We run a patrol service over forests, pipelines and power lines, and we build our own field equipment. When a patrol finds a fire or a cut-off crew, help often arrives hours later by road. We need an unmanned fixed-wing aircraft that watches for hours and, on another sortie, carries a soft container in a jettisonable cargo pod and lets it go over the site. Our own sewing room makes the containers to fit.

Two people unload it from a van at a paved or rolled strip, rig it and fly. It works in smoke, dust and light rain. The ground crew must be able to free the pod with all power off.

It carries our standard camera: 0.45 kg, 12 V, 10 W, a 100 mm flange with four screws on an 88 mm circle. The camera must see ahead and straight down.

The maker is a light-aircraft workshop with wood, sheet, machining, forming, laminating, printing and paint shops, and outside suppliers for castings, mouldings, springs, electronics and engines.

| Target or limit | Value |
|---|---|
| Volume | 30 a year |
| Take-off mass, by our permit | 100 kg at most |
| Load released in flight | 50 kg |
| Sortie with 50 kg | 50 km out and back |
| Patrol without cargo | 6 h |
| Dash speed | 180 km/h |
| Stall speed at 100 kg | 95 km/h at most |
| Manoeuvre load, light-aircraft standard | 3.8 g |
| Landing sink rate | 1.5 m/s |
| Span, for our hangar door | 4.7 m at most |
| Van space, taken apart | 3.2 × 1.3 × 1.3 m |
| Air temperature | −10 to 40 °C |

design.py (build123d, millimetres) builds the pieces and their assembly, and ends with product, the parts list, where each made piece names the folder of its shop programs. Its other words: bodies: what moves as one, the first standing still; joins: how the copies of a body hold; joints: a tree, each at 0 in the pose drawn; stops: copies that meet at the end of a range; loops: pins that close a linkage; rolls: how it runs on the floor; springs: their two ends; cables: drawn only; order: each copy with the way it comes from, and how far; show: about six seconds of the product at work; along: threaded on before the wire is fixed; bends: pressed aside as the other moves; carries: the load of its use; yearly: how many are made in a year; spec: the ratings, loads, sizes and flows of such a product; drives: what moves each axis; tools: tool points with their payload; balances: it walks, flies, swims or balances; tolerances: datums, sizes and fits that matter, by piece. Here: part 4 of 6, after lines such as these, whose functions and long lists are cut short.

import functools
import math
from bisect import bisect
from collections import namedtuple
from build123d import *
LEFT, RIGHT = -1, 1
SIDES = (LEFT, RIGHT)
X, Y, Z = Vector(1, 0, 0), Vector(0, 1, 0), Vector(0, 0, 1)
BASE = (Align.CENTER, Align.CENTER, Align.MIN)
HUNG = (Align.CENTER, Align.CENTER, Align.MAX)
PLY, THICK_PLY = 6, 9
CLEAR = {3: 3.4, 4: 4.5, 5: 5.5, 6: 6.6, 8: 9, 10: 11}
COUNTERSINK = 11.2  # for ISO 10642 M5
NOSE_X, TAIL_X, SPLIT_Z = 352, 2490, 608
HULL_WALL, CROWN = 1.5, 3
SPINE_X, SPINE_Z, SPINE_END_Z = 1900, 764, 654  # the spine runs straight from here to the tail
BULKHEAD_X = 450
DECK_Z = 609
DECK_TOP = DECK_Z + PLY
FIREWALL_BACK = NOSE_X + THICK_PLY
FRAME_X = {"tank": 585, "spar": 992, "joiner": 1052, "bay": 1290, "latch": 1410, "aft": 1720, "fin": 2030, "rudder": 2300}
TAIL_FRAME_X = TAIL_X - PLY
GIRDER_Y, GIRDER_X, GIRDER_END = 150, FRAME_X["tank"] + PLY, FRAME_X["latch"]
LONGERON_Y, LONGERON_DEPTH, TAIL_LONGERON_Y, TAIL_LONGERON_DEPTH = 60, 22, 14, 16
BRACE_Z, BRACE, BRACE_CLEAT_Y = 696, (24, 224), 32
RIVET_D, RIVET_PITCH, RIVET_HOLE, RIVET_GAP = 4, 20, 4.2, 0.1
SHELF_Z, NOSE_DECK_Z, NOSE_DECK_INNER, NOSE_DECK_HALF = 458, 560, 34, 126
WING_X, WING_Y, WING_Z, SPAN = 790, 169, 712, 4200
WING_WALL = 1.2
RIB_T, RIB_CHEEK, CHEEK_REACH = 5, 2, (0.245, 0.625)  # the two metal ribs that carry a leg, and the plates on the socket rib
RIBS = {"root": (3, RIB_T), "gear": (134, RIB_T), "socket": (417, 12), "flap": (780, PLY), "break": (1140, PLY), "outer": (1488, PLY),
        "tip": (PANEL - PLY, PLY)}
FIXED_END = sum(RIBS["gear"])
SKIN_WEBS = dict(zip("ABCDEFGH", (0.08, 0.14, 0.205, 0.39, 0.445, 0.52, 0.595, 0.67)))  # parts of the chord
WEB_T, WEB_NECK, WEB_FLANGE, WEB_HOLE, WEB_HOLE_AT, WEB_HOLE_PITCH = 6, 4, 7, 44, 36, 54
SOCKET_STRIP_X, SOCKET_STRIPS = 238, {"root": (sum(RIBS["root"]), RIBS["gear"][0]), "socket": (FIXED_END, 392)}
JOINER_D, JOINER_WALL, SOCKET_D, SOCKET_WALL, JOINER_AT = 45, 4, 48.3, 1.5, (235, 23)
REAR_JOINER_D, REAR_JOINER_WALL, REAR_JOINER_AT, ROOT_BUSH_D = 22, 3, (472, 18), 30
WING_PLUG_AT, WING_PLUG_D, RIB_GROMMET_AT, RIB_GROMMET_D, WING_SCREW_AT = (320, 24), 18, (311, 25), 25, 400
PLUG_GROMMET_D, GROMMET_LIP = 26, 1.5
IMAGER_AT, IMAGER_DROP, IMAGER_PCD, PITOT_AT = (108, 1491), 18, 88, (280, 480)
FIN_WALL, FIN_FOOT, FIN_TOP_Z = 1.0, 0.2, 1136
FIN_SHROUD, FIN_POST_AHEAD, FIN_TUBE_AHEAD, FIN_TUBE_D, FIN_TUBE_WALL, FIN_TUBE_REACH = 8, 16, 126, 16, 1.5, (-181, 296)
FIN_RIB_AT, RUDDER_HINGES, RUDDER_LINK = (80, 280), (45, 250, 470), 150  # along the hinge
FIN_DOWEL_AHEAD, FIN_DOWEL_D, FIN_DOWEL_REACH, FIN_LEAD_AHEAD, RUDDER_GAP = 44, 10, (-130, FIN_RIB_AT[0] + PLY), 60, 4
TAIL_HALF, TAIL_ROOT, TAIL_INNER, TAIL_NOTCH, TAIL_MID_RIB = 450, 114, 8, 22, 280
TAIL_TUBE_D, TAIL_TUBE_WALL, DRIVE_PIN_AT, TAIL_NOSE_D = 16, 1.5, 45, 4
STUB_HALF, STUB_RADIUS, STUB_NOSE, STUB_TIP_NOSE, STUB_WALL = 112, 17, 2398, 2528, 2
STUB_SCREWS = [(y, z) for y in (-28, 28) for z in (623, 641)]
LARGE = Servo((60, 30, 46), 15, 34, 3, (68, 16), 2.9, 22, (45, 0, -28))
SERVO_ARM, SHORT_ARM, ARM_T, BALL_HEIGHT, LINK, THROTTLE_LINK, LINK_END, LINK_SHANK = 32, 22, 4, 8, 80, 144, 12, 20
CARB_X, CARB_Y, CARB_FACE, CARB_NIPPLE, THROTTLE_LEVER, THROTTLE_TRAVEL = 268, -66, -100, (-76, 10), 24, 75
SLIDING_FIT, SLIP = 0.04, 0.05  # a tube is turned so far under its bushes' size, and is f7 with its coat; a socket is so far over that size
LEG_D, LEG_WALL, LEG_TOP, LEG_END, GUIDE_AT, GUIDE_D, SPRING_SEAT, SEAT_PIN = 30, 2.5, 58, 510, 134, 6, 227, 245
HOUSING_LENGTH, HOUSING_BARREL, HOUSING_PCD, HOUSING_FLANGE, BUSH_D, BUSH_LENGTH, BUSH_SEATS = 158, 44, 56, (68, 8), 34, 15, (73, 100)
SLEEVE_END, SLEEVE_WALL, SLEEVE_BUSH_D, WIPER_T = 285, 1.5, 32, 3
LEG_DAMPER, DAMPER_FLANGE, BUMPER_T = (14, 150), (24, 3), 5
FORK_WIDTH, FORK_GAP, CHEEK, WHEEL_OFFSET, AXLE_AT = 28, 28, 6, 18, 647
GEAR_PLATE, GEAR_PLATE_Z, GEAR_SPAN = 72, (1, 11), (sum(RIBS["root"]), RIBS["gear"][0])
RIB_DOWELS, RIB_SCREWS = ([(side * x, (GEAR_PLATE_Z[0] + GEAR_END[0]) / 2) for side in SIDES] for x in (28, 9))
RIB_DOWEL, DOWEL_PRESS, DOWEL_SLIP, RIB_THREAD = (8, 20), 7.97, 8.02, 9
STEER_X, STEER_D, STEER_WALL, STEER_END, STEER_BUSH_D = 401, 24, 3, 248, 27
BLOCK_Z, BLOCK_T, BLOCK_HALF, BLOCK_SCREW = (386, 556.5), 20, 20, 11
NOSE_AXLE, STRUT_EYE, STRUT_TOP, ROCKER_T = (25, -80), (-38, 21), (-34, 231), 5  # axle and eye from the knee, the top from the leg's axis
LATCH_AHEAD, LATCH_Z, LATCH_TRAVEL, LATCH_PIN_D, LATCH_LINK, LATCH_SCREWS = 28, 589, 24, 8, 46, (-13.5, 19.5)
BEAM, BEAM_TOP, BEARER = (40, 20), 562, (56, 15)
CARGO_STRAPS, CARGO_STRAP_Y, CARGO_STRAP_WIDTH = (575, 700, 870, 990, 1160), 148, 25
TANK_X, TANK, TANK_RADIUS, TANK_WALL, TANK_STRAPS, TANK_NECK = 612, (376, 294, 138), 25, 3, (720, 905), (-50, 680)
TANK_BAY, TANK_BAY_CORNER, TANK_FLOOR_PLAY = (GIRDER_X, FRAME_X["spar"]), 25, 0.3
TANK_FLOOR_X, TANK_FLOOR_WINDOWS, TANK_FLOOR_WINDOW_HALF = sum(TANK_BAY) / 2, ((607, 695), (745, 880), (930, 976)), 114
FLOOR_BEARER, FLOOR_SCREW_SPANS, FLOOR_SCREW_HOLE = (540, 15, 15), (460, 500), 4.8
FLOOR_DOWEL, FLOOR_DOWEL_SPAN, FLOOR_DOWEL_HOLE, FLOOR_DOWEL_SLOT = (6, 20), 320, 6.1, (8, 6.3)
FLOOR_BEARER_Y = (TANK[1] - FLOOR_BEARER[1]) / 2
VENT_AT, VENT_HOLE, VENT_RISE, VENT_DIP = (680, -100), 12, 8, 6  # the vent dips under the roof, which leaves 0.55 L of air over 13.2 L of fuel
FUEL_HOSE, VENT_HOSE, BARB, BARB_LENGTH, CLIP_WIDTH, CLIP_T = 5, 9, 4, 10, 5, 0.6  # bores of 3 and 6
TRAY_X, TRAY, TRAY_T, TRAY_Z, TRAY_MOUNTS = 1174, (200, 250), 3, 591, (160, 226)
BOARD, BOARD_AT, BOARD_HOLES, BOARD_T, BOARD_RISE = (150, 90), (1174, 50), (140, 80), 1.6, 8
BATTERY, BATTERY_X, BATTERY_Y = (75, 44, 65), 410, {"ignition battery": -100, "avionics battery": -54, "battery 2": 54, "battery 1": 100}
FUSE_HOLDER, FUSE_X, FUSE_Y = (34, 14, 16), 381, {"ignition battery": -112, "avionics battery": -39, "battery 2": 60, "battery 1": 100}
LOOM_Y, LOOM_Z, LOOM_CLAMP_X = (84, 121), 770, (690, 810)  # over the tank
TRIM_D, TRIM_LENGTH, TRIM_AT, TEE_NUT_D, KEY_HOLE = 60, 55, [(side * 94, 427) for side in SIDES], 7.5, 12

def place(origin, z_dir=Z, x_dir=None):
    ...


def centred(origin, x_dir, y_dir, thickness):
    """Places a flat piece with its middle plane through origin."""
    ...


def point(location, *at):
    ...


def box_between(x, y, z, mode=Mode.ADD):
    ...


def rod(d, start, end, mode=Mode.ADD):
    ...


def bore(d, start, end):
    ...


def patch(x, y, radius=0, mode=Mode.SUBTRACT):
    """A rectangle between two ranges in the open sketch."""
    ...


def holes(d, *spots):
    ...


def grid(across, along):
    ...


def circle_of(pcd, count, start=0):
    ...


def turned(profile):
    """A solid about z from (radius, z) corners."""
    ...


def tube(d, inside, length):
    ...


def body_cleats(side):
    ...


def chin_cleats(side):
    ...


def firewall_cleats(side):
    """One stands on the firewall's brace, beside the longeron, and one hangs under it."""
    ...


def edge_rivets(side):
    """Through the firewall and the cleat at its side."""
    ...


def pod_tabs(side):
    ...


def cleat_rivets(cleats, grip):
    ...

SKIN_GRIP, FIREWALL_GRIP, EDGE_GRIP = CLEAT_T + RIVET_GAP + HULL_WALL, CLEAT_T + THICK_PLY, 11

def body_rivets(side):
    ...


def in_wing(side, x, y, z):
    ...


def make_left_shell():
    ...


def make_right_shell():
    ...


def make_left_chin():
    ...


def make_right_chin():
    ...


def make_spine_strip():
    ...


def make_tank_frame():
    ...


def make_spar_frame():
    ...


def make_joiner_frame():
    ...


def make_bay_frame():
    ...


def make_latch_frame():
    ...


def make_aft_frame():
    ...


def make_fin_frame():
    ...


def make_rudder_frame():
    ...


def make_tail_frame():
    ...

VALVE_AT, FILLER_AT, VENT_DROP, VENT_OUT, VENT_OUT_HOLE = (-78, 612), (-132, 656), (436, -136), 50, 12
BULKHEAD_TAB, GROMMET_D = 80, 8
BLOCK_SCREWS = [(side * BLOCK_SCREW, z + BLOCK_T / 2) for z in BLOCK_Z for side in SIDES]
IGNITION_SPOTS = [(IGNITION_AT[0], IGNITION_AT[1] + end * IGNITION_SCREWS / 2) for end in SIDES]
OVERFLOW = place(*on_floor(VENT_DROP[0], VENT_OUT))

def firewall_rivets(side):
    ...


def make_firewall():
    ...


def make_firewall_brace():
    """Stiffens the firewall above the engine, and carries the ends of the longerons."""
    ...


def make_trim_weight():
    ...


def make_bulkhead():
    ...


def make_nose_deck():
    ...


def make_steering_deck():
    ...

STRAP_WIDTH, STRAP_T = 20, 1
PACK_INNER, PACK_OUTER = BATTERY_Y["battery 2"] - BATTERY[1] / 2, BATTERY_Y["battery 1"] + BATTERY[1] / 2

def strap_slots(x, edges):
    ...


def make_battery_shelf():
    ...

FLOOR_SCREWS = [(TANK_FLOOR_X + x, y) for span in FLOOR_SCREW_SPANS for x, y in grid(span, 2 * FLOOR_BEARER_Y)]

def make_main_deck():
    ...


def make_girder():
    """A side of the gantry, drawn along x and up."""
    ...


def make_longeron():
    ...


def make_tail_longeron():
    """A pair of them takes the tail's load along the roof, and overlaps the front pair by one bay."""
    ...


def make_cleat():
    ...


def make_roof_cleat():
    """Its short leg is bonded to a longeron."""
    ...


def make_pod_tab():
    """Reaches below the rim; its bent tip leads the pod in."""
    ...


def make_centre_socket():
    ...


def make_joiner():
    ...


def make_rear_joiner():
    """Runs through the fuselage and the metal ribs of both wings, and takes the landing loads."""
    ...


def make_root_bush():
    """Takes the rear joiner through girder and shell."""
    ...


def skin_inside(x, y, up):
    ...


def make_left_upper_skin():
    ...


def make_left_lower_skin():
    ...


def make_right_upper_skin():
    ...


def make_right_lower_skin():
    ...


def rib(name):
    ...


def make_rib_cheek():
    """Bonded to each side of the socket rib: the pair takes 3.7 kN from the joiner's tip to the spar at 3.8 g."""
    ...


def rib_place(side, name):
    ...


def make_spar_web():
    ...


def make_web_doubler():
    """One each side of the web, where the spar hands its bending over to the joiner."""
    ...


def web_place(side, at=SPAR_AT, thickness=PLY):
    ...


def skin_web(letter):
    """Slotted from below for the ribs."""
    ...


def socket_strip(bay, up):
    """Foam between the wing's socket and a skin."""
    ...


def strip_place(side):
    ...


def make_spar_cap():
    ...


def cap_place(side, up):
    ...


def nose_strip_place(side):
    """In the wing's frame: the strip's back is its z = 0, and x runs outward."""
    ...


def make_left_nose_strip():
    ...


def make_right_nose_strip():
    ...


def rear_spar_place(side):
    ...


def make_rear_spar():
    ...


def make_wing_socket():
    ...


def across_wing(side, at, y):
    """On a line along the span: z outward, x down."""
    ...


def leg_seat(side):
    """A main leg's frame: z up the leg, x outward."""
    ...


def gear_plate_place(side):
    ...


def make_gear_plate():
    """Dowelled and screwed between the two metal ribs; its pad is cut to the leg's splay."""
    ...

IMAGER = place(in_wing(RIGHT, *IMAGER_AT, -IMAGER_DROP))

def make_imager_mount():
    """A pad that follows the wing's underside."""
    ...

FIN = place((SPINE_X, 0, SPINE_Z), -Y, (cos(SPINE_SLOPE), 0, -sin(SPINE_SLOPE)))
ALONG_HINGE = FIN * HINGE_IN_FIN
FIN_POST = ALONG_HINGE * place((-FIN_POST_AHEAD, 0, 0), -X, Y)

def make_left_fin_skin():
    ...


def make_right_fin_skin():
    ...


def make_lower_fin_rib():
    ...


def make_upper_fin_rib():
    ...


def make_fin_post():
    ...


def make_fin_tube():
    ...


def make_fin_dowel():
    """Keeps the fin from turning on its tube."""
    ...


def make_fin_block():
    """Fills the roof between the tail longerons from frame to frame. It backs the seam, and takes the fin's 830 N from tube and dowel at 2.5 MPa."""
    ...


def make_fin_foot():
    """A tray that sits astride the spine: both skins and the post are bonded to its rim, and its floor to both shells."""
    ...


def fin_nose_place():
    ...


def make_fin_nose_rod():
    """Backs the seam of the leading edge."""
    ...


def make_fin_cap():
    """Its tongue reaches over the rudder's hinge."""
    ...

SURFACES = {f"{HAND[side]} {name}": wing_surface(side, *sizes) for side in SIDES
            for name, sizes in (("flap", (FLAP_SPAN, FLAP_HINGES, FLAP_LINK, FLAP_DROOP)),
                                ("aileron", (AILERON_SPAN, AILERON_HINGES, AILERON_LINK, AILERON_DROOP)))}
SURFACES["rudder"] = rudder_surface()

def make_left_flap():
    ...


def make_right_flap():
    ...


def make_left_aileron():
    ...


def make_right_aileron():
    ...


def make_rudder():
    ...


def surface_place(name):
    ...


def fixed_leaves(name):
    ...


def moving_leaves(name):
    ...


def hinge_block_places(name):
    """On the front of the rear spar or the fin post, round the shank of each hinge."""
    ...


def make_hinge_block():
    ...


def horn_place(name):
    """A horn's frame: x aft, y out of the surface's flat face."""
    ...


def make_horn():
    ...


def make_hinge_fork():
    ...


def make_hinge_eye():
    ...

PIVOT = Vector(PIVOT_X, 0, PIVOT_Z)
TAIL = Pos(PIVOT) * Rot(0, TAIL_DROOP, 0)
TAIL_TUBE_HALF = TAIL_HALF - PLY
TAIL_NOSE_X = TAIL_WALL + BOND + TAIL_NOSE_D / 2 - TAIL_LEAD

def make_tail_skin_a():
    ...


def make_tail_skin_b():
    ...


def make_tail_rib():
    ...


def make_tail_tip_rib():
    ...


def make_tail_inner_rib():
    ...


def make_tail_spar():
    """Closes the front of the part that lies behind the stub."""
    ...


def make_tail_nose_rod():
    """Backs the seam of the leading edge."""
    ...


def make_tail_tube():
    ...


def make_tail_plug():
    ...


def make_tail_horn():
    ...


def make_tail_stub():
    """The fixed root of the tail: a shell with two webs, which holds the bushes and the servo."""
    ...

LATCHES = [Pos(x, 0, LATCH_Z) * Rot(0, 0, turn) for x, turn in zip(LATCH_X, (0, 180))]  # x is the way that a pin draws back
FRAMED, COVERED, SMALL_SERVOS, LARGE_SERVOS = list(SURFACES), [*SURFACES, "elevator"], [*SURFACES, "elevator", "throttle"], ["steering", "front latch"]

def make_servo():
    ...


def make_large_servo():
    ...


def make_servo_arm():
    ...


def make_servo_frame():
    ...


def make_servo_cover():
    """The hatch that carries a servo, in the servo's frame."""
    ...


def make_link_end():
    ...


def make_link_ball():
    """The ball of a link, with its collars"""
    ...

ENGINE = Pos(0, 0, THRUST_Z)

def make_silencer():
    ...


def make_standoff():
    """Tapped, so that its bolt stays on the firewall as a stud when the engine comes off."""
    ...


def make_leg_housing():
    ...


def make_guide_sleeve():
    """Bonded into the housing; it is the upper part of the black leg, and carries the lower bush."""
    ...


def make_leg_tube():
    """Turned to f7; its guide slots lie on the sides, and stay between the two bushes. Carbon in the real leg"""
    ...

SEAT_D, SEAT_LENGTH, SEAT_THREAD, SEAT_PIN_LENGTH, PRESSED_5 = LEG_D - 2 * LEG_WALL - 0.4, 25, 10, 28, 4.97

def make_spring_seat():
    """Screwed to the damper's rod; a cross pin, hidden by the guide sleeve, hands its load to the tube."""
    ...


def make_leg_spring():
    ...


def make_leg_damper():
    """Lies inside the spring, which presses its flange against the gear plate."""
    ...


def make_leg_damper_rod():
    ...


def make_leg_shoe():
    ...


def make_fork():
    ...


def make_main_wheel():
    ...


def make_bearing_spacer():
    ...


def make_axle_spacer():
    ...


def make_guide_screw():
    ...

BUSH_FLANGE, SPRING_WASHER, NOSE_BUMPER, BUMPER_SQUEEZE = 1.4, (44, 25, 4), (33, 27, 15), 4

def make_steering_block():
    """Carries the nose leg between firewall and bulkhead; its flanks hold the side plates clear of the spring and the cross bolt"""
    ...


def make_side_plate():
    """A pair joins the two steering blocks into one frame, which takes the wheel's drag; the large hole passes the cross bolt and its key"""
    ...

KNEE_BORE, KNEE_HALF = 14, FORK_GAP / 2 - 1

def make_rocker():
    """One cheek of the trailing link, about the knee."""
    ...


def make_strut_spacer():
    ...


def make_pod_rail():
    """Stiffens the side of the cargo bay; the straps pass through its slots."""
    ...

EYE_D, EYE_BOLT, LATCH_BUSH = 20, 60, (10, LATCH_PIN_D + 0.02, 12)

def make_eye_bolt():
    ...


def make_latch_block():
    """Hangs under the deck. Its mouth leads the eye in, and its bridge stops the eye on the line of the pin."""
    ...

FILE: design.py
def make_latch_bearer():
    """Lies on the deck against bulkhead or latch frame, and hands them the load of a latch."""
    with BuildPart() as piece:
        box_between((-LATCH_AHEAD, BEARER[0] - LATCH_AHEAD), (-GIRDER_Y, GIRDER_Y), (0, BEARER[1]))
        with Locations(*[(x, 0) for x in LATCH_SCREWS]):
            Hole(CLEAR[5] / 2)
    return piece.part


LATCH_PIN, LATCH_FLAT = (-17, LATCH_LINK + 6), (LATCH_LINK - 7, DECK_Z - LARGE.top - LATCH_Z)


def make_latch_pin():
    radius = LATCH_PIN_D / 2 - 0.02
    with BuildPart() as piece:
        add(Rot(0, 90, 0) * turned([(0, LATCH_PIN[0]), (radius - 1.8, LATCH_PIN[0]), (radius, LATCH_PIN[0] + 3),
                                    (radius, LATCH_PIN[1]), (0, LATCH_PIN[1])]))
        box_between((LATCH_FLAT[0], LATCH_PIN[1]), (-5, 5), (LATCH_FLAT[1], -5), Mode.SUBTRACT)
        bore(3, (LATCH_LINK, 0, -5), (LATCH_LINK, 0, 5))
    return piece.part


KNOB_SHANK, KNOB_SHANK_D, KNOB_NECK = 6, 5.3, HULL_WALL + 1.5


def make_release_knob():
    """Pulled out of its grommet by 42, it turns the unpowered servo back and frees the pod."""
    shank = KNOB_SHANK_D / 2
    return turned([(0, -KNOB_SHANK), (shank - 0.5, -KNOB_SHANK), (shank, 1 - KNOB_SHANK), (shank, KNOB_NECK), (4, KNOB_NECK), (4, KNOB_NECK + 6),
                   (9, KNOB_NECK + 9), (9, KNOB_NECK + 12), (0, KNOB_NECK + 13)])


def make_knob_grommet():
    """Its lips lie on both faces of the shell, and its bore grips the knob."""
    waist = GROMMET_D / 2
    return turned([(2.5, KNOB_NECK), (6, KNOB_NECK), (6, HULL_WALL), (waist, HULL_WALL), (waist, 0), (waist + 1, 0), (waist + 1, -0.5),
                   (waist - 0.4, -2.5), (2.5, -2.5)])


NECK_D, NECK_LENGTH, NECK_HOLE = 44, 16, 24
TANK_PLACE = Pos(TANK_X, 0, DECK_TOP)


def tank_body(inset=0):
    neck = Vector(0, TANK_NECK[0], TANK_NECK[1] - DECK_TOP)
    with BuildPart(mode=Mode.PRIVATE) as body:
        box_between((inset, TANK[0] - inset), (inset - TANK[1] / 2, TANK[1] / 2 - inset), (inset, TANK[2] - inset))
        fillet(body.edges(), TANK_RADIUS - inset)
        rod(NECK_D - 2 * inset, neck + X * (inset - NECK_LENGTH), neck + X * 10)
        rims = [edge for edge in body.edges().filter_by(GeomType.CIRCLE) if abs(edge.radius - NECK_D / 2 + inset) < 0.01 and abs(edge.arc_center.Y - neck.Y) < 0.01]
        fillet(min(rims, key=lambda edge: edge.center().X), 7 - inset)
        fillet(max(rims, key=lambda edge: edge.center().X), 6 + inset)
    return body.part


def make_fuel_tank():
    with BuildPart() as piece:
        add(tank_body())
        add(tank_body(TANK_WALL), mode=Mode.SUBTRACT)
        bore(NECK_HOLE, *[(x, TANK_NECK[0], TANK_NECK[1] - DECK_TOP) for x in (-NECK_LENGTH - 1, 0)])
        bore(VENT_HOLE, *[(VENT_AT[0] - TANK_X, VENT_AT[1], z) for z in (TANK[2] - TANK_WALL - 1, TANK[2])])
    return piece.part


FLOOR_DOWELS = [(TANK_FLOOR_X + x, y) for x, y in grid(FLOOR_DOWEL_SPAN, 2 * FLOOR_BEARER_Y)]
FLOOR_BEARER_Z = DECK_Z - FLOOR_BEARER[2]


def make_tank_floor():
    """Lies flush in the deck's opening, which locates it; the notches in its sides keep the straps in place."""
    with BuildPart() as piece:
        with BuildSketch():
            patch((TANK_BAY[0] + TANK_FLOOR_PLAY, TANK_BAY[1] - TANK_FLOOR_PLAY), (TANK_FLOOR_PLAY - GIRDER_Y, GIRDER_Y - TANK_FLOOR_PLAY),
                  TANK_BAY_CORNER, Mode.ADD)
            for span in TANK_FLOOR_WINDOWS:
                patch(span, (-TANK_FLOOR_WINDOW_HALF, TANK_FLOOR_WINDOW_HALF), 18)
            for x in TANK_STRAPS:
                strap_slots(x, (-TANK[1] / 2, TANK[1] / 2))
            holes(FLOOR_DOWEL_SLOT[1], *FLOOR_DOWELS[:2])
            with Locations(*FLOOR_DOWELS[2:]):
                SlotOverall(*FLOOR_DOWEL_SLOT, mode=Mode.SUBTRACT)
        extrude(amount=PLY)
    return piece.part


def make_floor_bearer():
    """Bonded with epoxy under each side of the tank's floor, where two dowels locate it; its ends reach under the deck, and are screwed to it."""
    with BuildPart() as piece:
        Box(*FLOOR_BEARER, align=BASE)
        with Locations(*[(end * span / 2, 0) for span in FLOOR_SCREW_SPANS for end in SIDES]):
            Hole(FLOOR_SCREW_HOLE / 2)
        with Locations(*[(end * FLOOR_DOWEL_SPAN / 2, 0) for end in SIDES]):
            Hole(FLOOR_DOWEL_HOLE / 2)
    return piece.part


def make_floor_dowel():
    with BuildPart() as piece:
        Cylinder(FLOOR_DOWEL[0] / 2, FLOOR_DOWEL[1], align=HUNG)
        chamfer(piece.edges().filter_by(GeomType.CIRCLE), 0.8)
    return piece.part


def make_tank_stopper():
    with BuildPart() as piece:
        add(turned([(0, -14), (NECK_HOLE / 2, -14), (NECK_HOLE / 2, 0), (16, 0), (16, 4), (0, 4)]))
        for x in (7, -7):  # feed and fill
            rod(BARB, (x, 0, 0), (x, 0, 4 + BARB_LENGTH))
    return piece.part


TANK_VENT = Pos(*VENT_AT, DECK_TOP + TANK[2])


def make_tank_vent():
    """Always open. Fuel that reaches its dip tube runs overboard and shows that the tank is full; a bleed hole lets the air above that out."""
    stem, end = VENT_HOLE / 2, -TANK_WALL - VENT_DIP
    with BuildPart() as piece:
        add(turned([(0, end), (stem, end), (stem, 0), (10, 0), (10, 2), (stem, 2), (stem, VENT_RISE + 5), (0, VENT_RISE + 5)]))
        rod(VENT_HOSE - 1, (0, 0, VENT_RISE), (-stem - BARB_LENGTH - 4, 0, VENT_RISE))
        bore(7, (0, 0, end), (0, 0, VENT_RISE + 3))
        bore(5.5, (0, 0, VENT_RISE), (-2 * VENT_HOLE, 0, VENT_RISE))
        bore(1, (0, 0, -TANK_WALL - 1), (VENT_HOLE, 0, -TANK_WALL - 1))
    return piece.part


def make_filler():
    end = -THICK_PLY - BARB_LENGTH
    return turned([(0, 3), (6, 3), (6, 0), (GROMMET_D / 2, 0), (GROMMET_D / 2, -THICK_PLY), (BARB / 2, -THICK_PLY), (BARB / 2, end), (0, end)])


VALVE_BODY, VALVE_SHANK = (16, 14), THICK_PLY + 5


def make_fuel_valve():
    """From its shoulder on the back of the firewall. Only the carburettor's suction opens it."""
    (d, length), barb = VALVE_BODY, BARB / 2
    return turned([(0, VALVE_SHANK + BARB_LENGTH), (barb, VALVE_SHANK + BARB_LENGTH), (barb, VALVE_SHANK), (GROMMET_D / 2, VALVE_SHANK), (GROMMET_D / 2, 0),
                   (d / 2, 0), (d / 2, -length), (barb, -length), (barb, -length - BARB_LENGTH), (0, -length - BARB_LENGTH)])


def hose_clip(hose):
    """An ear clip, pinched shut on a hose over its barb."""
    with BuildPart() as piece:
        with BuildSketch():
            Circle(hose / 2 + CLIP_T)
            patch((0, hose / 2 + 3), (-1.5, 1.5), 0.5, Mode.ADD)
            holes(hose, (0, 0))
        extrude(amount=CLIP_WIDTH / 2, both=True)
    return piece.part


# Each barb, from its root
NECK, VALVE = Vector(TANK_X - NECK_LENGTH, *TANK_NECK), place((FIREWALL_BACK, *VALVE_AT), -X)
BARBS = {"feed": place(NECK + Vector(-4, 7, 0), -X, Z), "fill": place(NECK + Vector(-4, -7, 0), -X, Z), "filler": place((FIREWALL_BACK, *FILLER_AT), X, Z),
         "valve in": place(point(VALVE, 0, 0, -VALVE_BODY[1]), X, Z), "valve out": place(point(VALVE, 0, 0, VALVE_SHANK), -X, Z),
         "carburettor": ENGINE * place((CARB_X + 23, *CARB_NIPPLE), X, Z)}
VENT_BARB, CLIP_SEAT = TANK_VENT * place((-VENT_HOLE / 2 - 4, 0, VENT_RISE), -X, Z), Pos(0, 0, BARB_LENGTH / 2)


def strap(span, height, radius, width=STRAP_WIDTH, under=PLY):
    """Round a load and under the deck that it stands on."""
    def loop(out):
        with BuildSketch(mode=Mode.PRIVATE) as face:
            patch((span[0] - out, span[1] + out), (-under - out, height + out), mode=Mode.ADD)
            if radius:
                fillet(face.vertices().group_by(Axis.Y)[-1], radius + out)
        return face.sketch
    with BuildPart() as piece:
        extrude(Plane.YZ * (loop(STRAP_T) - loop(0)), width / 2, both=True)
    return piece.part


def make_tank_strap():
    """Round the tank, its floor and both bearers."""
    return strap((-TANK[1] / 2, TANK[1] / 2), TANK[2], TANK_RADIUS, under=DECK_TOP - FLOOR_BEARER_Z)


def make_battery_strap():
    half = (PACK_OUTER - PACK_INNER) / 2
    return strap((-half, half), BATTERY[2], 5)


def make_cargo_strap():
    return strap((-CARGO_STRAP_Y, CARGO_STRAP_Y), 0, 0, CARGO_STRAP_WIDTH)


def cased(size, radius=3):
    with BuildPart() as piece:
        Box(*size, align=BASE)
        fillet(piece.edges().filter_by(Axis.X), radius)
    return piece.part


def make_fuse_holder():
    """Hangs under a deck, straight above its pack, with one fuse for the pack's lead and one for its charge lead."""
    with BuildPart() as piece:
        Box(*FUSE_HOLDER, align=HUNG)
        fillet(piece.edges().filter_by(Axis.Z), 2)
    return piece.part


def make_loom_clamp():
    """Bonded to the right longeron, it holds the nose loom 12 above the tank."""
    foot, (inner, outer) = LONGERON_Y + THICK_PLY, LOOM_Y
    with BuildPart() as piece:
        with BuildSketch(Plane.YZ):
            patch((foot, foot + 3), (LOOM_Z - 6, LOOM_Z + 14), mode=Mode.ADD)
            patch((foot, outer + 2), (LOOM_Z - 6, LOOM_Z + 6), mode=Mode.ADD)
            patch((inner, outer), (LOOM_Z - 3.7, LOOM_Z + 3.7), 2)
        extrude(amount=8, both=True)
    return piece.part


TRAY_TOP = TRAY_Z + TRAY_T

BOARD_PLACE = Pos(*BOARD_AT, TRAY_TOP + BOARD_RISE)
BOXES = {"Autopilot": ((1128, -28), (85, 40, 33)), "Radio": ((1228, -28), (60, 36, 14)), "Converter": ((1128, -76), (60, 30, 14)),
         "Video link": ((1222, -74), (70, 42, 20))}
RECEIVER_AT, ANTENNAS = (1625, -60), [(1960, -50), (1335, -110)]


def make_avionics_tray():
    with BuildPart() as piece:
        with BuildSketch():
            RectangleRounded(*TRAY, 12)
            holes(CLEAR[4], *grid(*TRAY_MOUNTS))
            holes(CLEAR[3], *[(BOARD_AT[0] - TRAY_X + x, BOARD_AT[1] + y) for x, y in grid(*BOARD_HOLES)])
            patch((-55, 55), (BOARD_AT[1] - 24, BOARD_AT[1] + 24), 8)
        extrude(amount=TRAY_T)
    return piece.part


# The middle of each plug on the power board
SERVO_PLUGS = ("throttle", "steering", "front latch", "left flap", "left aileron", "right flap", "right aileron", "rudder", "elevator")
BOARD_PLUGS = {**{name: (14 * k - 56, 31) for k, name in enumerate(SERVO_PLUGS)},
               "battery 1": (-62, 12), "battery 2": (-62, -1), "autopilot": (-26.75, -31), "converter": (-58, -20), "avionics battery": (66, 12),
               "ignition battery": (30, -31), "ignition": (42, -31), "switch": (54, -31)}


def make_power_board():
    with BuildPart() as piece:
        with BuildSketch():
            RectangleRounded(*BOARD, 3)
            holes(3.2, *grid(*BOARD_HOLES))
        extrude(amount=BOARD_T)
    return piece.part


BALL_D, BALL_DROP, IMAGER_FLANGE, IMAGER_NECK, YOKE_RADIUS = 62, 45, 3, 10, 37


def make_imager_base():
    with BuildPart() as piece:
        add(turned([(0, 0), (IMAGER_PCD / 2 + 6, 0), (IMAGER_PCD / 2 + 6, -IMAGER_FLANGE), (40, -IMAGER_FLANGE), (YOKE_RADIUS, -IMAGER_NECK),
                    (10.03, -IMAGER_NECK), (10.03, -2), (0, -2)]))
        with Locations(*circle_of(IMAGER_PCD, 4, 45)):
            Hole(1.6)
    return piece.part


def make_imager_yoke():
    with BuildPart() as piece:
        rod(2 * YOKE_RADIUS, (0, 0, -IMAGER_NECK - 0.5), (0, 0, -BALL_DROP))
        with Locations((0, 0, -BALL_DROP)):
            Sphere(YOKE_RADIUS)
            Sphere(BALL_D / 2 + 0.6, mode=Mode.SUBTRACT)
        box_between((-50, 50), (-22, 22), (-100, 22 - BALL_DROP), Mode.SUBTRACT)
        rod(20, (0, 0, -2.05), (0, 0, -IMAGER_NECK - 1))
        bore(10.05, (0, -34, -BALL_DROP), (0, 34, -BALL_DROP))
    return piece.part


def make_imager_ball():
    with BuildPart() as piece:
        Sphere(BALL_D / 2)
        rod(10, (0, -33.95, 0), (0, 33.95, 0))
        bore(30, (-BALL_D, 0, 0), (-BALL_D / 2 + 5, 0, 0))  # the window
    return piece.part


def make_pitot():
    with BuildPart() as piece:
        rod(8, (0, 0, 6), (0, 0, -54))
        rod(30, (0, 0, 0), (0, 0, -2))
        rod(6, (0, 0, -50), (-150, 0, -50))
        bore(2, (-150, 0, -50), (-130, 0, -50))
    return piece.part


def make_antenna():
    return turned([(0, 0), (14, 0), (14, 6), (5, 10), (4, 90), (0, 92)])


def make_wing_receptacle():
    reach = WING_Y - GIRDER_Y
    return turned([(0, -10), (8, -10), (8, -2), (12, -2), (12, 0), (WING_PLUG_D / 2, 0), (WING_PLUG_D / 2, reach - 0.5), (7.1, reach - 0.5),
                   (7.1, reach - 10), (0, reach - 10)])


PLUG_WAIST = (RIBS["root"][0] - GROMMET_LIP, sum(RIBS["root"]) + GROMMET_LIP)


def make_wing_plug():
    waist, (inner, outer) = WING_PLUG_D / 2, PLUG_WAIST
    return turned([(0, -9.5), (6.5, -9.5), (7, -9), (7, 0), (waist, 0), (waist + 1.5, inner), (waist, inner), (waist, outer), (12, outer), (12, outer + 2),
                   (8, outer + 2), (8, 20), (0, 20)])


def wall_grommet(inside, hole, wall):
    """Its lips lie on both faces of a wall that stands on z = 0."""
    waist, lip = hole / 2, hole / 2 + GROMMET_LIP
    return turned([(inside / 2, -GROMMET_LIP), (waist, -GROMMET_LIP), (lip, 0), (waist, 0), (waist, wall), (lip, wall), (lip, wall + GROMMET_LIP),
                   (inside / 2, wall + GROMMET_LIP)])


def make_plug_grommet():
    """The wing's plug floats in it by 1 mm and 5 degrees, so that the joiners alone take the wing's load."""
    return wall_grommet(WING_PLUG_D, PLUG_GROMMET_D, RIB_T)


def make_arming_switch():
    """From the shoulder that bears on the inside of the shell."""
    with BuildPart() as piece:
        box_between((-6.5, 6.5), (-4, 4), (-10, 0))
        box_between((-5, 5), (-0.4, 0.4), (-15, -10))
        rod(6, (0, 0, 0), (0, 0, 8))
        rod(3, (0, 0, 8), (0, 0, 18))
    return piece.part


MASTER_DEPTH, MASTER_POLES, MASTER_ROWS, CHARGE_DEPTH = 26, 12, 16, 16


def make_master_switch():
    """From the shoulder that bears on the inside of the shell; its lever is pulled before it will move."""
    with BuildPart() as piece:
        box_between((-18, 18), (-17, 17), (-MASTER_DEPTH, -2))
        rod(18, (0, 0, -2), (0, 0, 0))
        rod(12, (0, 0, 0), (0, 0, 11))
        rod(6, (0, 0, 11), (0, 0, 27))
    return piece.part


def make_charge_socket():
    with BuildPart() as piece:
        rod(20, (0, 0, -CHARGE_DEPTH), (0, 0, 0))
        rod(16, (0, 0, 0), (0, 0, 13))
        bore(11, (0, 0, 13), (0, 0, 5))
    return piece.part


# ---------------------------------------------------------------- standard parts

CAP_HEAD = {3: 5.5, 4: 7, 5: 8.5, 6: 10, 8: 13}
BUTTON_HEAD = {3: (5.7, 1.65), 4: (7.6, 2.2), 5: (9.5, 2.75), 8: (14, 4.4)}
KEY = {3: 2.5, 4: 3, 5: 4, 6: 5, 8: 6}
NUT = {3: (5.5, 2.4, 2.4), 4: (7, 3.2, 5), 5: (8, 4.7, 6.2), 6: (10, 5.2, 7), 8: (13, 6.8, 9.2), 10: (16, 8.4, 10), 12: (18, 10.8, 12), 16: (24, 14.8, 16)}
WASHER = {4: (12, 4.3, 1), 5: (15, 5.3, 1.2), 6: (18, 6.4, 1.6), 10: (20, 10.5, 2)}  # the first three are wide, for wood


def socket_screw(d, length, head, key):
    top = head[-1][1]
    with BuildPart() as piece:
        add(turned([(0, -length), (d / 2 - 0.4, -length), (d / 2, 0.4 - length), (d / 2, 0), *head, (0, top)]))
        with BuildSketch(Plane.XY.offset(top)):
            RegularPolygon(key / 2, 6, major_radius=False)
        extrude(amount=-0.55 * top, mode=Mode.SUBTRACT)
    return piece.part


@functools.cache
def cap_screw(d, length):
    radius = CAP_HEAD[d] / 2
    return socket_screw(d, length, [(radius, 0), (radius, 0.9 * d), (radius - 0.1 * d, d)], KEY[d])


@functools.cache
def button_screw(d, length):
    across, high = BUTTON_HEAD[d]
    return socket_screw(d, length, [(across / 2, 0), (across / 2, 0.15 * high), (across * 0.41, 0.55 * high), (across * 0.25, high)], KEY[d] * 0.8)


@functools.cache
def countersunk_screw(length):
    """M5, from the top of its head."""
    with BuildPart() as piece:
        add(turned([(0, -length), (2.1, -length), (2.5, 0.4 - length), (2.5, 2.5 - COUNTERSINK / 2), (COUNTERSINK / 2, 0), (0, 0)]))
        with BuildSketch():
            RegularPolygon(1.5, 6, major_radius=False)
        extrude(amount=-2, mode=Mode.SUBTRACT)
    return piece.part


@functools.cache
def hexagon_screw(d, length):
    with BuildPart() as piece:
        with BuildSketch():
            RegularPolygon(NUT[d][0] / 2, 6, major_radius=False)
        extrude(amount=2 * d / 3)
        add(turned([(0, -length), (d / 2 - 0.6, -length), (d / 2, 0.6 - length), (d / 2, 0), (0, 0)]))
    return piece.part


@functools.cache
def tapping_screw(d, length):
    radius, high = 0.95 * d, 0.83 * d
    return turned([(0, -length), (0.1 * d, -length), (d / 2, 0.8 * d - length), (d / 2, 0), (radius, 0), (radius, 0.55 * high),
                   (0.65 * radius, high), (0, high)])


@functools.cache
def nut(d, locking=True, thin=None):
    across, high, whole = NUT[d]
    with BuildPart() as piece:
        with BuildSketch():
            RegularPolygon(across / 2, 6, major_radius=False)
        extrude(amount=thin or high)
        if locking:
            Cylinder(across * 0.45, whole, align=BASE)
        Hole(d / 2)
    return piece.part


@functools.cache
def washer(d):
    return tube(*WASHER[d])


@functools.cache
def rivet(grip):
    head = [(3.5, 0), (3, 1.3), (1.8, 2.1), (0, 2.4)]
    return turned([*head[::-1], (RIVET_D / 2, 0), (RIVET_D / 2, -grip), *[(r, -grip - z) for r, z in head]])


def make_skin_rivet():
    """A blind rivet, as set from outside the closed hull."""
    shank = RIVET_D / 2
    return turned([(1.1, 1.7), (2.5, 1.3), (4, 0.3), (4, 0), (shank, 0), (shank, -SKIN_GRIP), (shank + 0.7, -SKIN_GRIP - 0.8), (shank + 0.5, -SKIN_GRIP - 2.5),
                   (1.5, -SKIN_GRIP - 4), (0, -SKIN_GRIP - 4), (0, -1), (1.1, -1)])


def flanged_bush(inside, d, length, flange, flange_t):
    return turned([(inside / 2, flange_t), (flange / 2, flange_t), (flange / 2, 0), (d / 2, 0), (d / 2, 0.5 - length), (d / 2 - 0.4, -length),
                   (inside / 2, -length)])


def make_nut_plate():
    return turned([(2, 0), (2, -5), (3.25, -5), (3.25, -0.8), (6, -0.8), (6, 0)])


def make_tee_nut():
    return turned([(3, 1.3), (9.5, 1.3), (9.5, 0), (TEE_NUT_D / 2, 0), (TEE_NUT_D / 2, -8), (3, -8)])


def make_tray_damper():
    with BuildPart() as piece:
        Cylinder(7.5, DECK_Z - TRAY_TOP, align=BASE)
        for z in (0, DECK_Z - TRAY_TOP - 6.5):
            bore(4, (0, 0, z), (0, 0, z + 6.5))
    return piece.part


def make_board_spacer():
    with BuildPart() as piece:
        with BuildSketch():
            RegularPolygon(2.75, 6, major_radius=False)
            holes(3, (0, 0))
        extrude(amount=BOARD_RISE)
    return piece.part


# ---------------------------------------------------------------- where the pieces stand

def across(x):
    return place((x, 0, 0), X, Y)


def lengthwise(y, thickness):
    return centred((0, y, 0), X, Z, thickness)


def on_lower_skin(x, y):
    """On the outside of the right wing, with z into it."""
    spot = lambda x, y: in_wing(RIGHT, x, y, skin_inside(x, y, -1) - WING_WALL - 0.05)
    return place(spot(x, y), (spot(x + 1, y) - spot(x - 1, y)).cross(spot(x, y + 1) - spot(x, y - 1)))


def tail_station(side, y):
    return TAIL * centred((0, side * (y + PLY / 2), 0), X, Z, PLY)


LEGS = [leg_seat(side) for side in SIDES]
WORLD = Location()
OUTER_CHEEKS = (FORK_GAP / 2 + CHEEK, FORK_GAP / 2 + CHEEK, FORK_GAP / 2 + ROCKER_T)
NOSE_HALF = FORK_GAP / 2 + ROCKER_T
BLOCK_BUSHES = [(z + BLOCK_T * (up > 0), Z * up) for z in BLOCK_Z for up in (1, -1)]
BLOCK_SEATS = [place((NOSE_X, y, z), -X) for y, z in BLOCK_SCREWS]
LATCH_SEATS = [latch * Pos(x, 0, DECK_TOP + BEARER[1] - LATCH_Z) for latch in LATCHES for x in LATCH_SCREWS]
NUT_PLATES = [*(at for side in SIDES for at in cleat_rivets(chin_cleats(side), 0)), *(place((FIREWALL_BACK, y, z), -X) for y, z in IGNITION_SPOTS),
              *(place((x, y, DECK_TOP), -Z) for x, y in FLOOR_SCREWS)]
FLOOR_SEATS = [place((x, y, FLOOR_BEARER_Z), -Z) for x, y in FLOOR_SCREWS]
TRAY_SPOTS = [(TRAY_X + x, y) for x, y in grid(*TRAY_MOUNTS)]
BOARD_SPOTS = [(BOARD_AT[0] + x, BOARD_AT[1] + y) for x, y in grid(*BOARD_HOLES)]
SHELF_TOP = SHELF_Z + PLY
PITOT = on_lower_skin(*PITOT_AT)
SHORT_LINKS = [*COVERED, "steering"]
HINGED = list(SURFACES)

if __name__ == "__main__":
    girder, longeron, cleat, roof_cleat, skin_rivet = make_girder(), make_longeron(), make_cleat(), make_roof_cleat(), make_skin_rivet()
    pod_tab, root_bush, receptacle = make_pod_tab(), make_root_bush(), make_wing_receptacle()
    ribs = {name: rib(name) for name in RIBS}
    spar_web, doubler, cap, rear_spar = make_spar_web(), make_web_doubler(), make_spar_cap(), make_rear_spar()
    wing_socket, gear_plate, wing_plug = make_wing_socket(), make_gear_plate(), make_wing_plug()
    rib_dowel, plug_grommet = tube(RIB_DOWEL[0], 0, RIB_DOWEL[1]), make_plug_grommet()
    tail_longeron, rib_cheek, tail_nose_rod = make_tail_longeron(), make_rib_cheek(), make_tail_nose_rod()
    skin_webs = {letter: skin_web(letter) for letter in SKIN_WEBS}
    strips = {(bay, up): socket_strip(bay, up) for bay in SOCKET_STRIPS for up in (-1, 1)}
    horn, hinge_fork, hinge_eye, hinge_block = make_horn(), make_hinge_fork(), make_hinge_eye(), make_hinge_block()
    skin_a, skin_b, full_rib, tail_tip_rib = make_tail_skin_a(), make_tail_skin_b(), make_tail_rib(), make_tail_tip_rib()
    inner_rib, tail_spar, tail_plug = make_tail_inner_rib(), make_tail_spar(), make_tail_plug()
    tail_bush, insert = flanged_bush(TAIL_TUBE_D + 0.1, TAIL_TUBE_D + 2, 12, 24, 1.7), turned([(2, 0), (2.5, 0), (2.5, -8), (2, -8)])
    servo, servo_arm, servo_frame = make_servo(), make_servo_arm(), make_servo_frame()
    servo_cover, link_end, link_ball = make_servo_cover(), make_link_end(), make_link_ball()
    pushrod, throttle_rod = (turned([(0, 0), (1.5, 0), (1.5, 2 * LINK_END - length), (0, 2 * LINK_END - length)]) for length in (LINK, THROTTLE_LINK))
    large_servo, rib_grommet = make_large_servo(), flanged_bush(RIB_GROMMET_D - 5, RIB_GROMMET_D, RIB_T + 2, RIB_GROMMET_D + 4, 1.5)
    silencer, standoff, trim_weight, tee_nut, nut_plate = make_silencer(), make_standoff(), make_trim_weight(), make_tee_nut(), make_nut_plate()
    housing, leg_tube, spring_seat, leg_spring = make_leg_housing(), make_leg_tube(), make_spring_seat(), make_leg_spring()
    shoe, fork, guide_screw, guide_sleeve = make_leg_shoe(), make_fork(), make_guide_screw(), make_guide_sleeve()
    leg_damper, leg_damper_rod, bumper, seat_pin = make_leg_damper(), make_leg_damper_rod(), tube(BUSH_D, 25, BUMPER_T), tube(5, 0, SEAT_PIN_LENGTH)
    leg_bush, sleeve_bush = (tube(d, LEG_D, BUSH_LENGTH) for d in (BUSH_D, SLEEVE_BUSH_D))
    wiper = tube(SLEEVE_BUSH_D, LEG_D - SLIDING_FIT / 2, WIPER_T)
    main_wheel, inner_ring, outer_ring = make_main_wheel(), tube(12.5, 8, 7), tube(22, 12.6, 7)
    bearing_spacer, axle_spacer = make_bearing_spacer(), make_axle_spacer()
    block, steering_bush, rocker = make_steering_block(), flanged_bush(STEER_D, STEER_BUSH_D, 9, 32, BUSH_FLANGE), make_rocker()
    knee_bush, strut_spacer, side_plate = flanged_bush(12.02, KNEE_BORE, 12, 20, 0.9), make_strut_spacer(), make_side_plate()
    eye_bolt, latch_block, latch_pin, latch_bearer = make_eye_bolt(), make_latch_block(), make_latch_pin(), make_latch_bearer()
    latch_bush, cargo_strap, antenna = tube(*LATCH_BUSH), make_cargo_strap(), make_antenna()
    tank_strap, battery, battery_strap = make_tank_strap(), cased(BATTERY, 5), make_battery_strap()
    pod_rail, tray_damper, floor_bearer, floor_dowel = make_pod_rail(), make_tray_damper(), make_floor_bearer(), make_floor_dowel()
    board_spacer, fuel_clip, fuse_holder, loom_clamp = make_board_spacer(), hose_clip(FUEL_HOSE), make_fuse_holder(), make_loom_clamp()

    assembly = Compound(children=[
        WORLD * make_left_shell(),  # Left shell-1
        WORLD * make_right_shell(),  # Right shell-1
        WORLD * make_left_chin(),  # Left chin-1
        WORLD * make_right_chin(),  # Right chin-1
        WORLD * make_spine_strip(),  # Spine strip-1
        across(NOSE_X) * make_firewall(),  # Firewall-1
        Pos(FIREWALL_BACK, 0, BRACE_Z) * make_firewall_brace(),  # Firewall brace-1
        across(BULKHEAD_X) * make_bulkhead(),  # Bulkhead-1
        across(FRAME_X["tank"]) * make_tank_frame(),  # Tank frame-1
        across(FRAME_X["spar"]) * make_spar_frame(),  # Spar frame-1
        across(FRAME_X["joiner"]) * make_joiner_frame(),  # Joiner frame-1
        across(FRAME_X["bay"]) * make_bay_frame(),  # Bay frame-1
        across(FRAME_X["latch"]) * make_latch_frame(),  # Latch frame-1
        across(FRAME_X["aft"]) * make_aft_frame(),  # Aft frame-1
        across(FRAME_X["fin"]) * make_fin_frame(),  # Fin frame-1
        across(FRAME_X["rudder"]) * make_rudder_frame(),  # Rudder frame-1
        across(TAIL_FRAME_X) * make_tail_frame(),  # Tail frame-1
        Pos(0, 0, NOSE_DECK_Z) * make_nose_deck(),  # Nose deck-1
        Pos(0, 0, NOSE_DECK_Z) * make_steering_deck(),  # Steering deck-1
        Pos(0, 0, SHELF_Z) * make_battery_shelf(),  # Battery shelf-1
        Pos(0, 0, DECK_Z) * make_main_deck(),  # Main deck-1
        *[lengthwise(side * (GIRDER_Y + PLY / 2), PLY) * girder for side in SIDES],  # Girder
        *[lengthwise(side * (LONGERON_Y + THICK_PLY / 2), THICK_PLY) * longeron for side in SIDES],  # Longeron
        *[lengthwise(side * (TAIL_LONGERON_Y + PLY / 2), PLY) * tail_longeron for side in SIDES],  # Tail longeron
        *[at * cleat for side in SIDES for at in (*chin_cleats(side), *firewall_cleats(side))],  # Cleat
        *[at * roof_cleat for side in SIDES for at in body_cleats(side)],  # Roof cleat
        *[at * pod_tab for side in SIDES for at in pod_tabs(side)],  # Pod tab
        *[at * skin_rivet for side in SIDES for at in body_rivets(side)],  # Skin rivet
        *[at * button_screw(4, 8) for side in SIDES for at in cleat_rivets(chin_cleats(side), SKIN_GRIP)],  # Chin screw
        *[at * nut_plate for at in NUT_PLATES],  # Nut plate
        VALVE * make_fuel_valve(),  # Fuel valve-1
        VALVE * Pos(0, 0, THICK_PLY) * nut(8, False, 4),  # Valve nut-1
        OVERFLOW * wall_grommet(VENT_HOSE, VENT_OUT_HOLE, HULL_WALL),  # Vent grommet-1
        place((NOSE_X, *FILLER_AT), -X) * make_filler(),  # Filler-1
        *[place((FIREWALL_BACK, y, z), X) * trim_weight for y, z in TRIM_AT],  # Trim weight
        *[place((FIREWALL_BACK + TRIM_LENGTH, y, z), X) * cap_screw(6, 65) for y, z in TRIM_AT],  # Trim screw
        *[place((NOSE_X, y, z), -X) * tee_nut for y, z in TRIM_AT],  # Tee nut
        *[at * rivet(FIREWALL_GRIP) for side in SIDES for at in firewall_rivets(side)],  # Firewall rivet
        *[at * rivet(EDGE_GRIP) for side in SIDES for at in edge_rivets(side)],  # Edge rivet
        across_wing(RIGHT, JOINER_AT, 0.5 - 2 * WING_Y) * make_centre_socket(),  # Centre socket-1
        across_wing(RIGHT, JOINER_AT, -WING_Y) * make_joiner(),  # Joiner-1
        across_wing(RIGHT, REAR_JOINER_AT, -WING_Y) * make_rear_joiner(),  # Rear joiner-1
        *[across_wing(side, REAR_JOINER_AT, GIRDER_Y - WING_Y) * root_bush for side in SIDES],  # Root bush
        *[across_wing(side, WING_PLUG_AT, GIRDER_Y - WING_Y) * receptacle for side in SIDES],  # Wing receptacle
        *[across_wing(side, JOINER_AT, WING_SCREW_AT) * place((SOCKET_D / 2, 0, 0), X) * cap_screw(4, 6) for side in SIDES],  # Wing screw

        Pos(in_wing(LEFT, 0, 0, 0)) * make_left_upper_skin(),  # Left upper skin-1
        Pos(in_wing(LEFT, 0, 0, 0)) * make_left_lower_skin(),  # Left lower skin-1
        Pos(in_wing(RIGHT, 0, 0, 0)) * make_right_upper_skin(),  # Right upper skin-1
        Pos(in_wing(RIGHT, 0, 0, 0)) * make_right_lower_skin(),  # Right lower skin-1
        *[rib_place(side, "root") * ribs["root"] for side in SIDES],  # Root rib
        *[rib_place(side, "gear") * ribs["gear"] for side in SIDES],  # Gear rib
        *[rib_place(side, "socket") * ribs["socket"] for side in SIDES],  # Socket rib
        *[rib_place(side, "socket") * Pos(0, 0, z) * rib_cheek for side in SIDES for z in (-RIB_CHEEK, RIBS["socket"][1])],  # Rib cheek
        *[rib_place(side, "flap") * ribs["flap"] for side in SIDES],  # Flap rib
        *[rib_place(side, "break") * ribs["break"] for side in SIDES],  # Break rib
        *[rib_place(side, "outer") * ribs["outer"] for side in SIDES],  # Outer rib
        *[rib_place(side, "tip") * ribs["tip"] for side in SIDES],  # Tip rib
        *[web_place(side) * spar_web for side in SIDES],  # Spar web
        *[web_place(side) * Pos(0, 0, face * PLY) * doubler for side in SIDES for face in SIDES],  # Web doubler
        *[cap_place(side, up) * cap for side in SIDES for up in (-1, 1)],  # Spar cap
        *[rear_spar_place(side) * rear_spar for side in SIDES],  # Rear spar
        *[web_place(side, SKIN_WEBS["A"], WEB_T) * skin_webs["A"] for side in SIDES],  # Skin web A
        *[web_place(side, SKIN_WEBS["B"], WEB_T) * skin_webs["B"] for side in SIDES],  # Skin web B
        *[web_place(side, SKIN_WEBS["C"], WEB_T) * skin_webs["C"] for side in SIDES],  # Skin web C
        *[web_place(side, SKIN_WEBS["D"], WEB_T) * skin_webs["D"] for side in SIDES],  # Skin web D
        *[web_place(side, SKIN_WEBS["E"], WEB_T) * skin_webs["E"] for side in SIDES],  # Skin web E
        *[web_place(side, SKIN_WEBS["F"], WEB_T) * skin_webs["F"] for side in SIDES],  # Skin web F
        *[web_place(side, SKIN_WEBS["G"], WEB_T) * skin_webs["G"] for side in SIDES],  # Skin web G
        *[web_place(side, SKIN_WEBS["H"], WEB_T) * skin_webs["H"] for side in SIDES],  # Skin web H
        *[strip_place(side) * strips["root", -1] for side in SIDES],  # Lower root strip
        *[strip_place(side) * strips["root", 1] for side in SIDES],  # Upper root strip
        *[strip_place(side) * strips["socket", -1] for side in SIDES],  # Lower socket strip
        *[strip_place(side) * strips["socket", 1] for side in SIDES],  # Upper socket strip
        Pos(in_wing(LEFT, 0, 0, 0)) * nose_strip_place(LEFT) * make_left_nose_strip(),  # Left nose strip-1
        Pos(in_wing(RIGHT, 0, 0, 0)) * nose_strip_place(RIGHT) * make_right_nose_strip(),  # Right nose strip-1
        *[across_wing(side, JOINER_AT, 0) * wing_socket for side in SIDES],  # Wing socket
        *[across_wing(side, WING_PLUG_AT, 0) * wing_plug for side in SIDES],  # Wing plug
        *[across_wing(side, WING_PLUG_AT, RIBS["root"][0]) * plug_grommet for side in SIDES],  # Plug grommet

        *[across_wing(side, RIB_GROMMET_AT, FIXED_END) * rib_grommet for side in SIDES],  # Rib grommet
        *[gear_plate_place(side) * gear_plate for side in SIDES],  # Gear plate
        *[gear_plate_place(side) * place((x, y + out * RIB_T, z), Y * out) * button_screw(5, 12) for side in SIDES for y, out in zip(GEAR_SPAN, SIDES) for x, z in RIB_SCREWS],  # Rib screw
        *[gear_plate_place(side) * place((x, y + out * RIB_T, z), Y * -out) * rib_dowel for side in SIDES for y, out in zip(GEAR_SPAN, SIDES) for x, z in RIB_DOWELS],  # Rib dowel
        surface_place("left flap") * make_left_flap(),  # Left flap-1
        surface_place("left aileron") * make_left_aileron(),  # Left aileron-1
        surface_place("right flap") * make_right_flap(),  # Right flap-1
        surface_place("right aileron") * make_right_aileron(),  # Right aileron-1
        surface_place("rudder") * make_rudder(),  # Rudder-1
        *[horn_place(name) * horn for name in HINGED],  # Horn
        *[at * hinge_fork for name in HINGED for at in fixed_leaves(name)],  # Hinge fork
        *[at * hinge_eye for name in HINGED for at in moving_leaves(name)],  # Hinge eye
        *[at * hinge_block for name in HINGED for at in hinge_block_places(name)],  # Hinge block
        IMAGER * make_imager_mount(),  # Imager mount-1
        IMAGER * make_imager_base(),  # Imager base-1
        IMAGER * make_imager_yoke(),  # Imager yoke-1
        IMAGER * Pos(0, 0, -BALL_DROP) * make_imager_ball(),  # Imager ball-1
        *[IMAGER * place((x, y, -IMAGER_FLANGE), -Z) * tapping_screw(2.9, 9.5) for x, y in circle_of(IMAGER_PCD, 4, 45)],  # Imager screw
        PITOT * make_pitot(),  # Pitot probe-1

        FIN * make_left_fin_skin(),  # Left fin skin-1
        FIN * make_right_fin_skin(),  # Right fin skin-1
        ALONG_HINGE * place((0, FIN_RIB_AT[0], 0), Y, X) * make_lower_fin_rib(),  # Lower fin rib-1
        ALONG_HINGE * place((0, FIN_RIB_AT[1], 0), Y, X) * make_upper_fin_rib(),  # Upper fin rib-1
        FIN_POST * make_fin_post(),  # Fin post-1
        FIN * make_fin_foot(),  # Fin foot-1
        FIN * make_fin_block(),  # Fin block-1
        fin_nose_place() * make_fin_nose_rod(),  # Fin nose rod-1
        ALONG_HINGE * place((-FIN_TUBE_AHEAD, FIN_TUBE_REACH[0], 0), Y) * make_fin_tube(),  # Fin tube-1
        ALONG_HINGE * place((-FIN_DOWEL_AHEAD, FIN_DOWEL_REACH[0], 0), Y) * make_fin_dowel(),  # Fin dowel-1
        Pos(SPINE_X, 0, FIN_TOP_Z) * make_fin_cap(),  # Fin cap-1
        Pos(PIVOT) * make_tail_stub(),  # Tail stub-1
        *[place((TAIL_X, y, z), -X) * insert for y, z in STUB_SCREWS],  # Stub insert
        *[place((TAIL_FRAME_X, y, z), -X) * cap_screw(4, 12) for y, z in STUB_SCREWS],  # Stub screw
        *[place(PIVOT + Y * side * STUB_HALF, Y * side) * tail_bush for side in SIDES],  # Tail bush
        TAIL * place((0, -TAIL_TUBE_HALF, 0), Y) * make_tail_tube(),  # Tail tube-1
        *[TAIL * place((0, side * (TAIL_TUBE_HALF - 12), 0), Y * side) * tail_plug for side in SIDES],  # Tail plug
        *[TAIL * place((0, side * TAIL_HALF, 0), Y * side) * button_screw(5, 16) for side in SIDES],  # Tail screw
        TAIL * centred((0, 0, 0), X, Z, ARM_T) * make_tail_horn(),  # Tail horn-1
        TAIL * place((DRIVE_PIN_AT, -20, 0), Y) * tube(6, 0, 40),  # Drive pin-1
        *[TAIL * Rot(turn, 0, 0) * skin_a for turn in (180, 0)],  # Tail skin A
        *[TAIL * Rot(turn, 0, 0) * skin_b for turn in (0, 180)],  # Tail skin B
        *[tail_station(side, y) * full_rib for side in SIDES for y in (TAIL_ROOT, TAIL_MID_RIB)],  # Tail rib
        *[tail_station(side, TAIL_TUBE_HALF) * tail_tip_rib for side in SIDES],  # Tail tip rib
        *[tail_station(side, TAIL_INNER) * inner_rib for side in SIDES],  # Tail inner rib
        *[TAIL * place((TAIL_NOTCH, side * (TAIL_ROOT + TAIL_INNER + PLY) / 2, 0), X, Y) * tail_spar for side in SIDES],  # Tail spar
        *[TAIL * place((TAIL_NOSE_X, side * TAIL_ROOT, 0), Y * side) * tail_nose_rod for side in SIDES],  # Tail nose rod
